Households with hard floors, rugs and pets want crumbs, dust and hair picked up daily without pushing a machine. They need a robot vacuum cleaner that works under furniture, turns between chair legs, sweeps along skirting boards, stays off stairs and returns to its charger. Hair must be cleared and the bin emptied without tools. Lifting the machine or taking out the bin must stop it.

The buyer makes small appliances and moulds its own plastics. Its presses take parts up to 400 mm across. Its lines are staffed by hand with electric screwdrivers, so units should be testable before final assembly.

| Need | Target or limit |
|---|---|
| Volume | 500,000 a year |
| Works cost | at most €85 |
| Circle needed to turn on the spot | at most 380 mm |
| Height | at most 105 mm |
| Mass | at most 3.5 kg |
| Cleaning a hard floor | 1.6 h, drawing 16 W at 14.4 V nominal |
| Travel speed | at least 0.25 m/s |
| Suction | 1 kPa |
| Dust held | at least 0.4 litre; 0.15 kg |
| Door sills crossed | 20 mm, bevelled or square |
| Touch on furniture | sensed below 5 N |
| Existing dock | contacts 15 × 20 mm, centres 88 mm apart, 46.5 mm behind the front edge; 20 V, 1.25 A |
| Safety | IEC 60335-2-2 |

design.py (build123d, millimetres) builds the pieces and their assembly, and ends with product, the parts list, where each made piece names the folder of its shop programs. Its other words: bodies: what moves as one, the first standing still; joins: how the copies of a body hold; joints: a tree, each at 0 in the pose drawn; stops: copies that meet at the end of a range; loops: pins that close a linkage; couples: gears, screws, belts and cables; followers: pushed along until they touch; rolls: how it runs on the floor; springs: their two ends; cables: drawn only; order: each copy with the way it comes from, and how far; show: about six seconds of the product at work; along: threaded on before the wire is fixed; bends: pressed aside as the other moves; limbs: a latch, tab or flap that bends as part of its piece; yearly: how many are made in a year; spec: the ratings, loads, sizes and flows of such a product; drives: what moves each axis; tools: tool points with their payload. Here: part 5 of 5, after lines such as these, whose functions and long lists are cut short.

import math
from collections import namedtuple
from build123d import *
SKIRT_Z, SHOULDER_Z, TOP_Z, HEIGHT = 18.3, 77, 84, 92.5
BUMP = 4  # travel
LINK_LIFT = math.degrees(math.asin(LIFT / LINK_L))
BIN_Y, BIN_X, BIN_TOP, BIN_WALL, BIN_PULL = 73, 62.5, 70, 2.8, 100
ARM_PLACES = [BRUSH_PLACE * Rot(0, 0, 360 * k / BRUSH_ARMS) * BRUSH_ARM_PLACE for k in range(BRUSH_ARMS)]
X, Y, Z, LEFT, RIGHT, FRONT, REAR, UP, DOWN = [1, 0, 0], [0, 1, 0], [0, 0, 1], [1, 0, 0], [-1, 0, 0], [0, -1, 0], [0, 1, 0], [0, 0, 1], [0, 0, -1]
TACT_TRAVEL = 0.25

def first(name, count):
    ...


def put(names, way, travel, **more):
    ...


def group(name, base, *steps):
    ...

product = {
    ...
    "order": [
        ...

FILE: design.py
        put("Battery-1", DOWN, 65), put("Bottom cover-1", DOWN, 25), put(first("Cover screw", 6), DOWN, 30),
        *[group(f"brush arm {n}", f"Brush arm-{n}", put(f"Bristle tuft-{n}", list((place * Pos(1, 0, 0)).position - place.position), 10)) for n, place in enumerate(ARM_PLACES, 1)],
        group("side brush", "Brush hub-1", *[put(f"@brush arm {n}", DOWN, 12) for n in (1, 2, 3)]), put("@side brush", DOWN, 16),
        group("caster", "Caster fork-1", put("Caster stem-1", DOWN, 65), put("Caster roller-1", DOWN, 25), put("Caster axle-1", LEFT, 40)), put("@caster", DOWN, 66),
        group("door", "Bin door-1", put("Door seal-1", UP, 40), put("Door pin-2", LEFT, 12)),
        group("bin", "Bin body-1", put("@door", DOWN, 45), put("Door pin-1", RIGHT, 25), put("Bin sill-1", LEFT, 35), put("Filter-1", LEFT, 25), put("Bin release-1", UP, 12), put("Release screw-1", UP, 18)),
        put("@bin", REAR, BIN_PULL),
    ],
    "show": [
        {"move": {"clean button": TACT_TRAVEL}, "seconds": 0.3},
        {"move": {"clean button": 0}, "seconds": 0.2},
        {"move": {"roll": 250, "front roller": 1440, "side brush": 720, "blower": 3600}, "seconds": 2, "steady": True},
        {"move": {"roll": 380, "front roller": 2160, "side brush": 1080, "blower": 5400, "head lift": LINK_LIFT}, "seconds": 1, "steady": True},
        {"move": {"roll": 500, "front roller": 2880, "side brush": 1440, "blower": 7200, "head lift": 0}, "seconds": 1, "steady": True},
        {"move": {"bumper": BUMP}, "seconds": 0.3},
        {"move": {"roll": 380, "bumper": 0, "front roller": 3600, "side brush": 1800, "blower": 9000}, "seconds": 1.2, "steady": True},
    ],
    # Cleaning a hard floor takes 16 W of the pack's 26 Wh: wheels 2.6 (2.5 N of drag at 0.3 m/s), rollers 4.5 (0.02 N m), side brush 0.8, blower 6.9 (held at 15000 rpm), electronics 0.9.
    # With every drive at its rated load, on deep carpet, it takes 30 W and runs 0.87 h.
    "spec": {"size": [None, None, HEIGHT], "grams": 3180, "volts": 14.4, "watts": 16, "run_hours": 1.6,
             "flows": [{"of": "air", "bar": 0.01, "in": [8, 16, 33], "out": [83, 126, 55], "bore": 12}]},
}
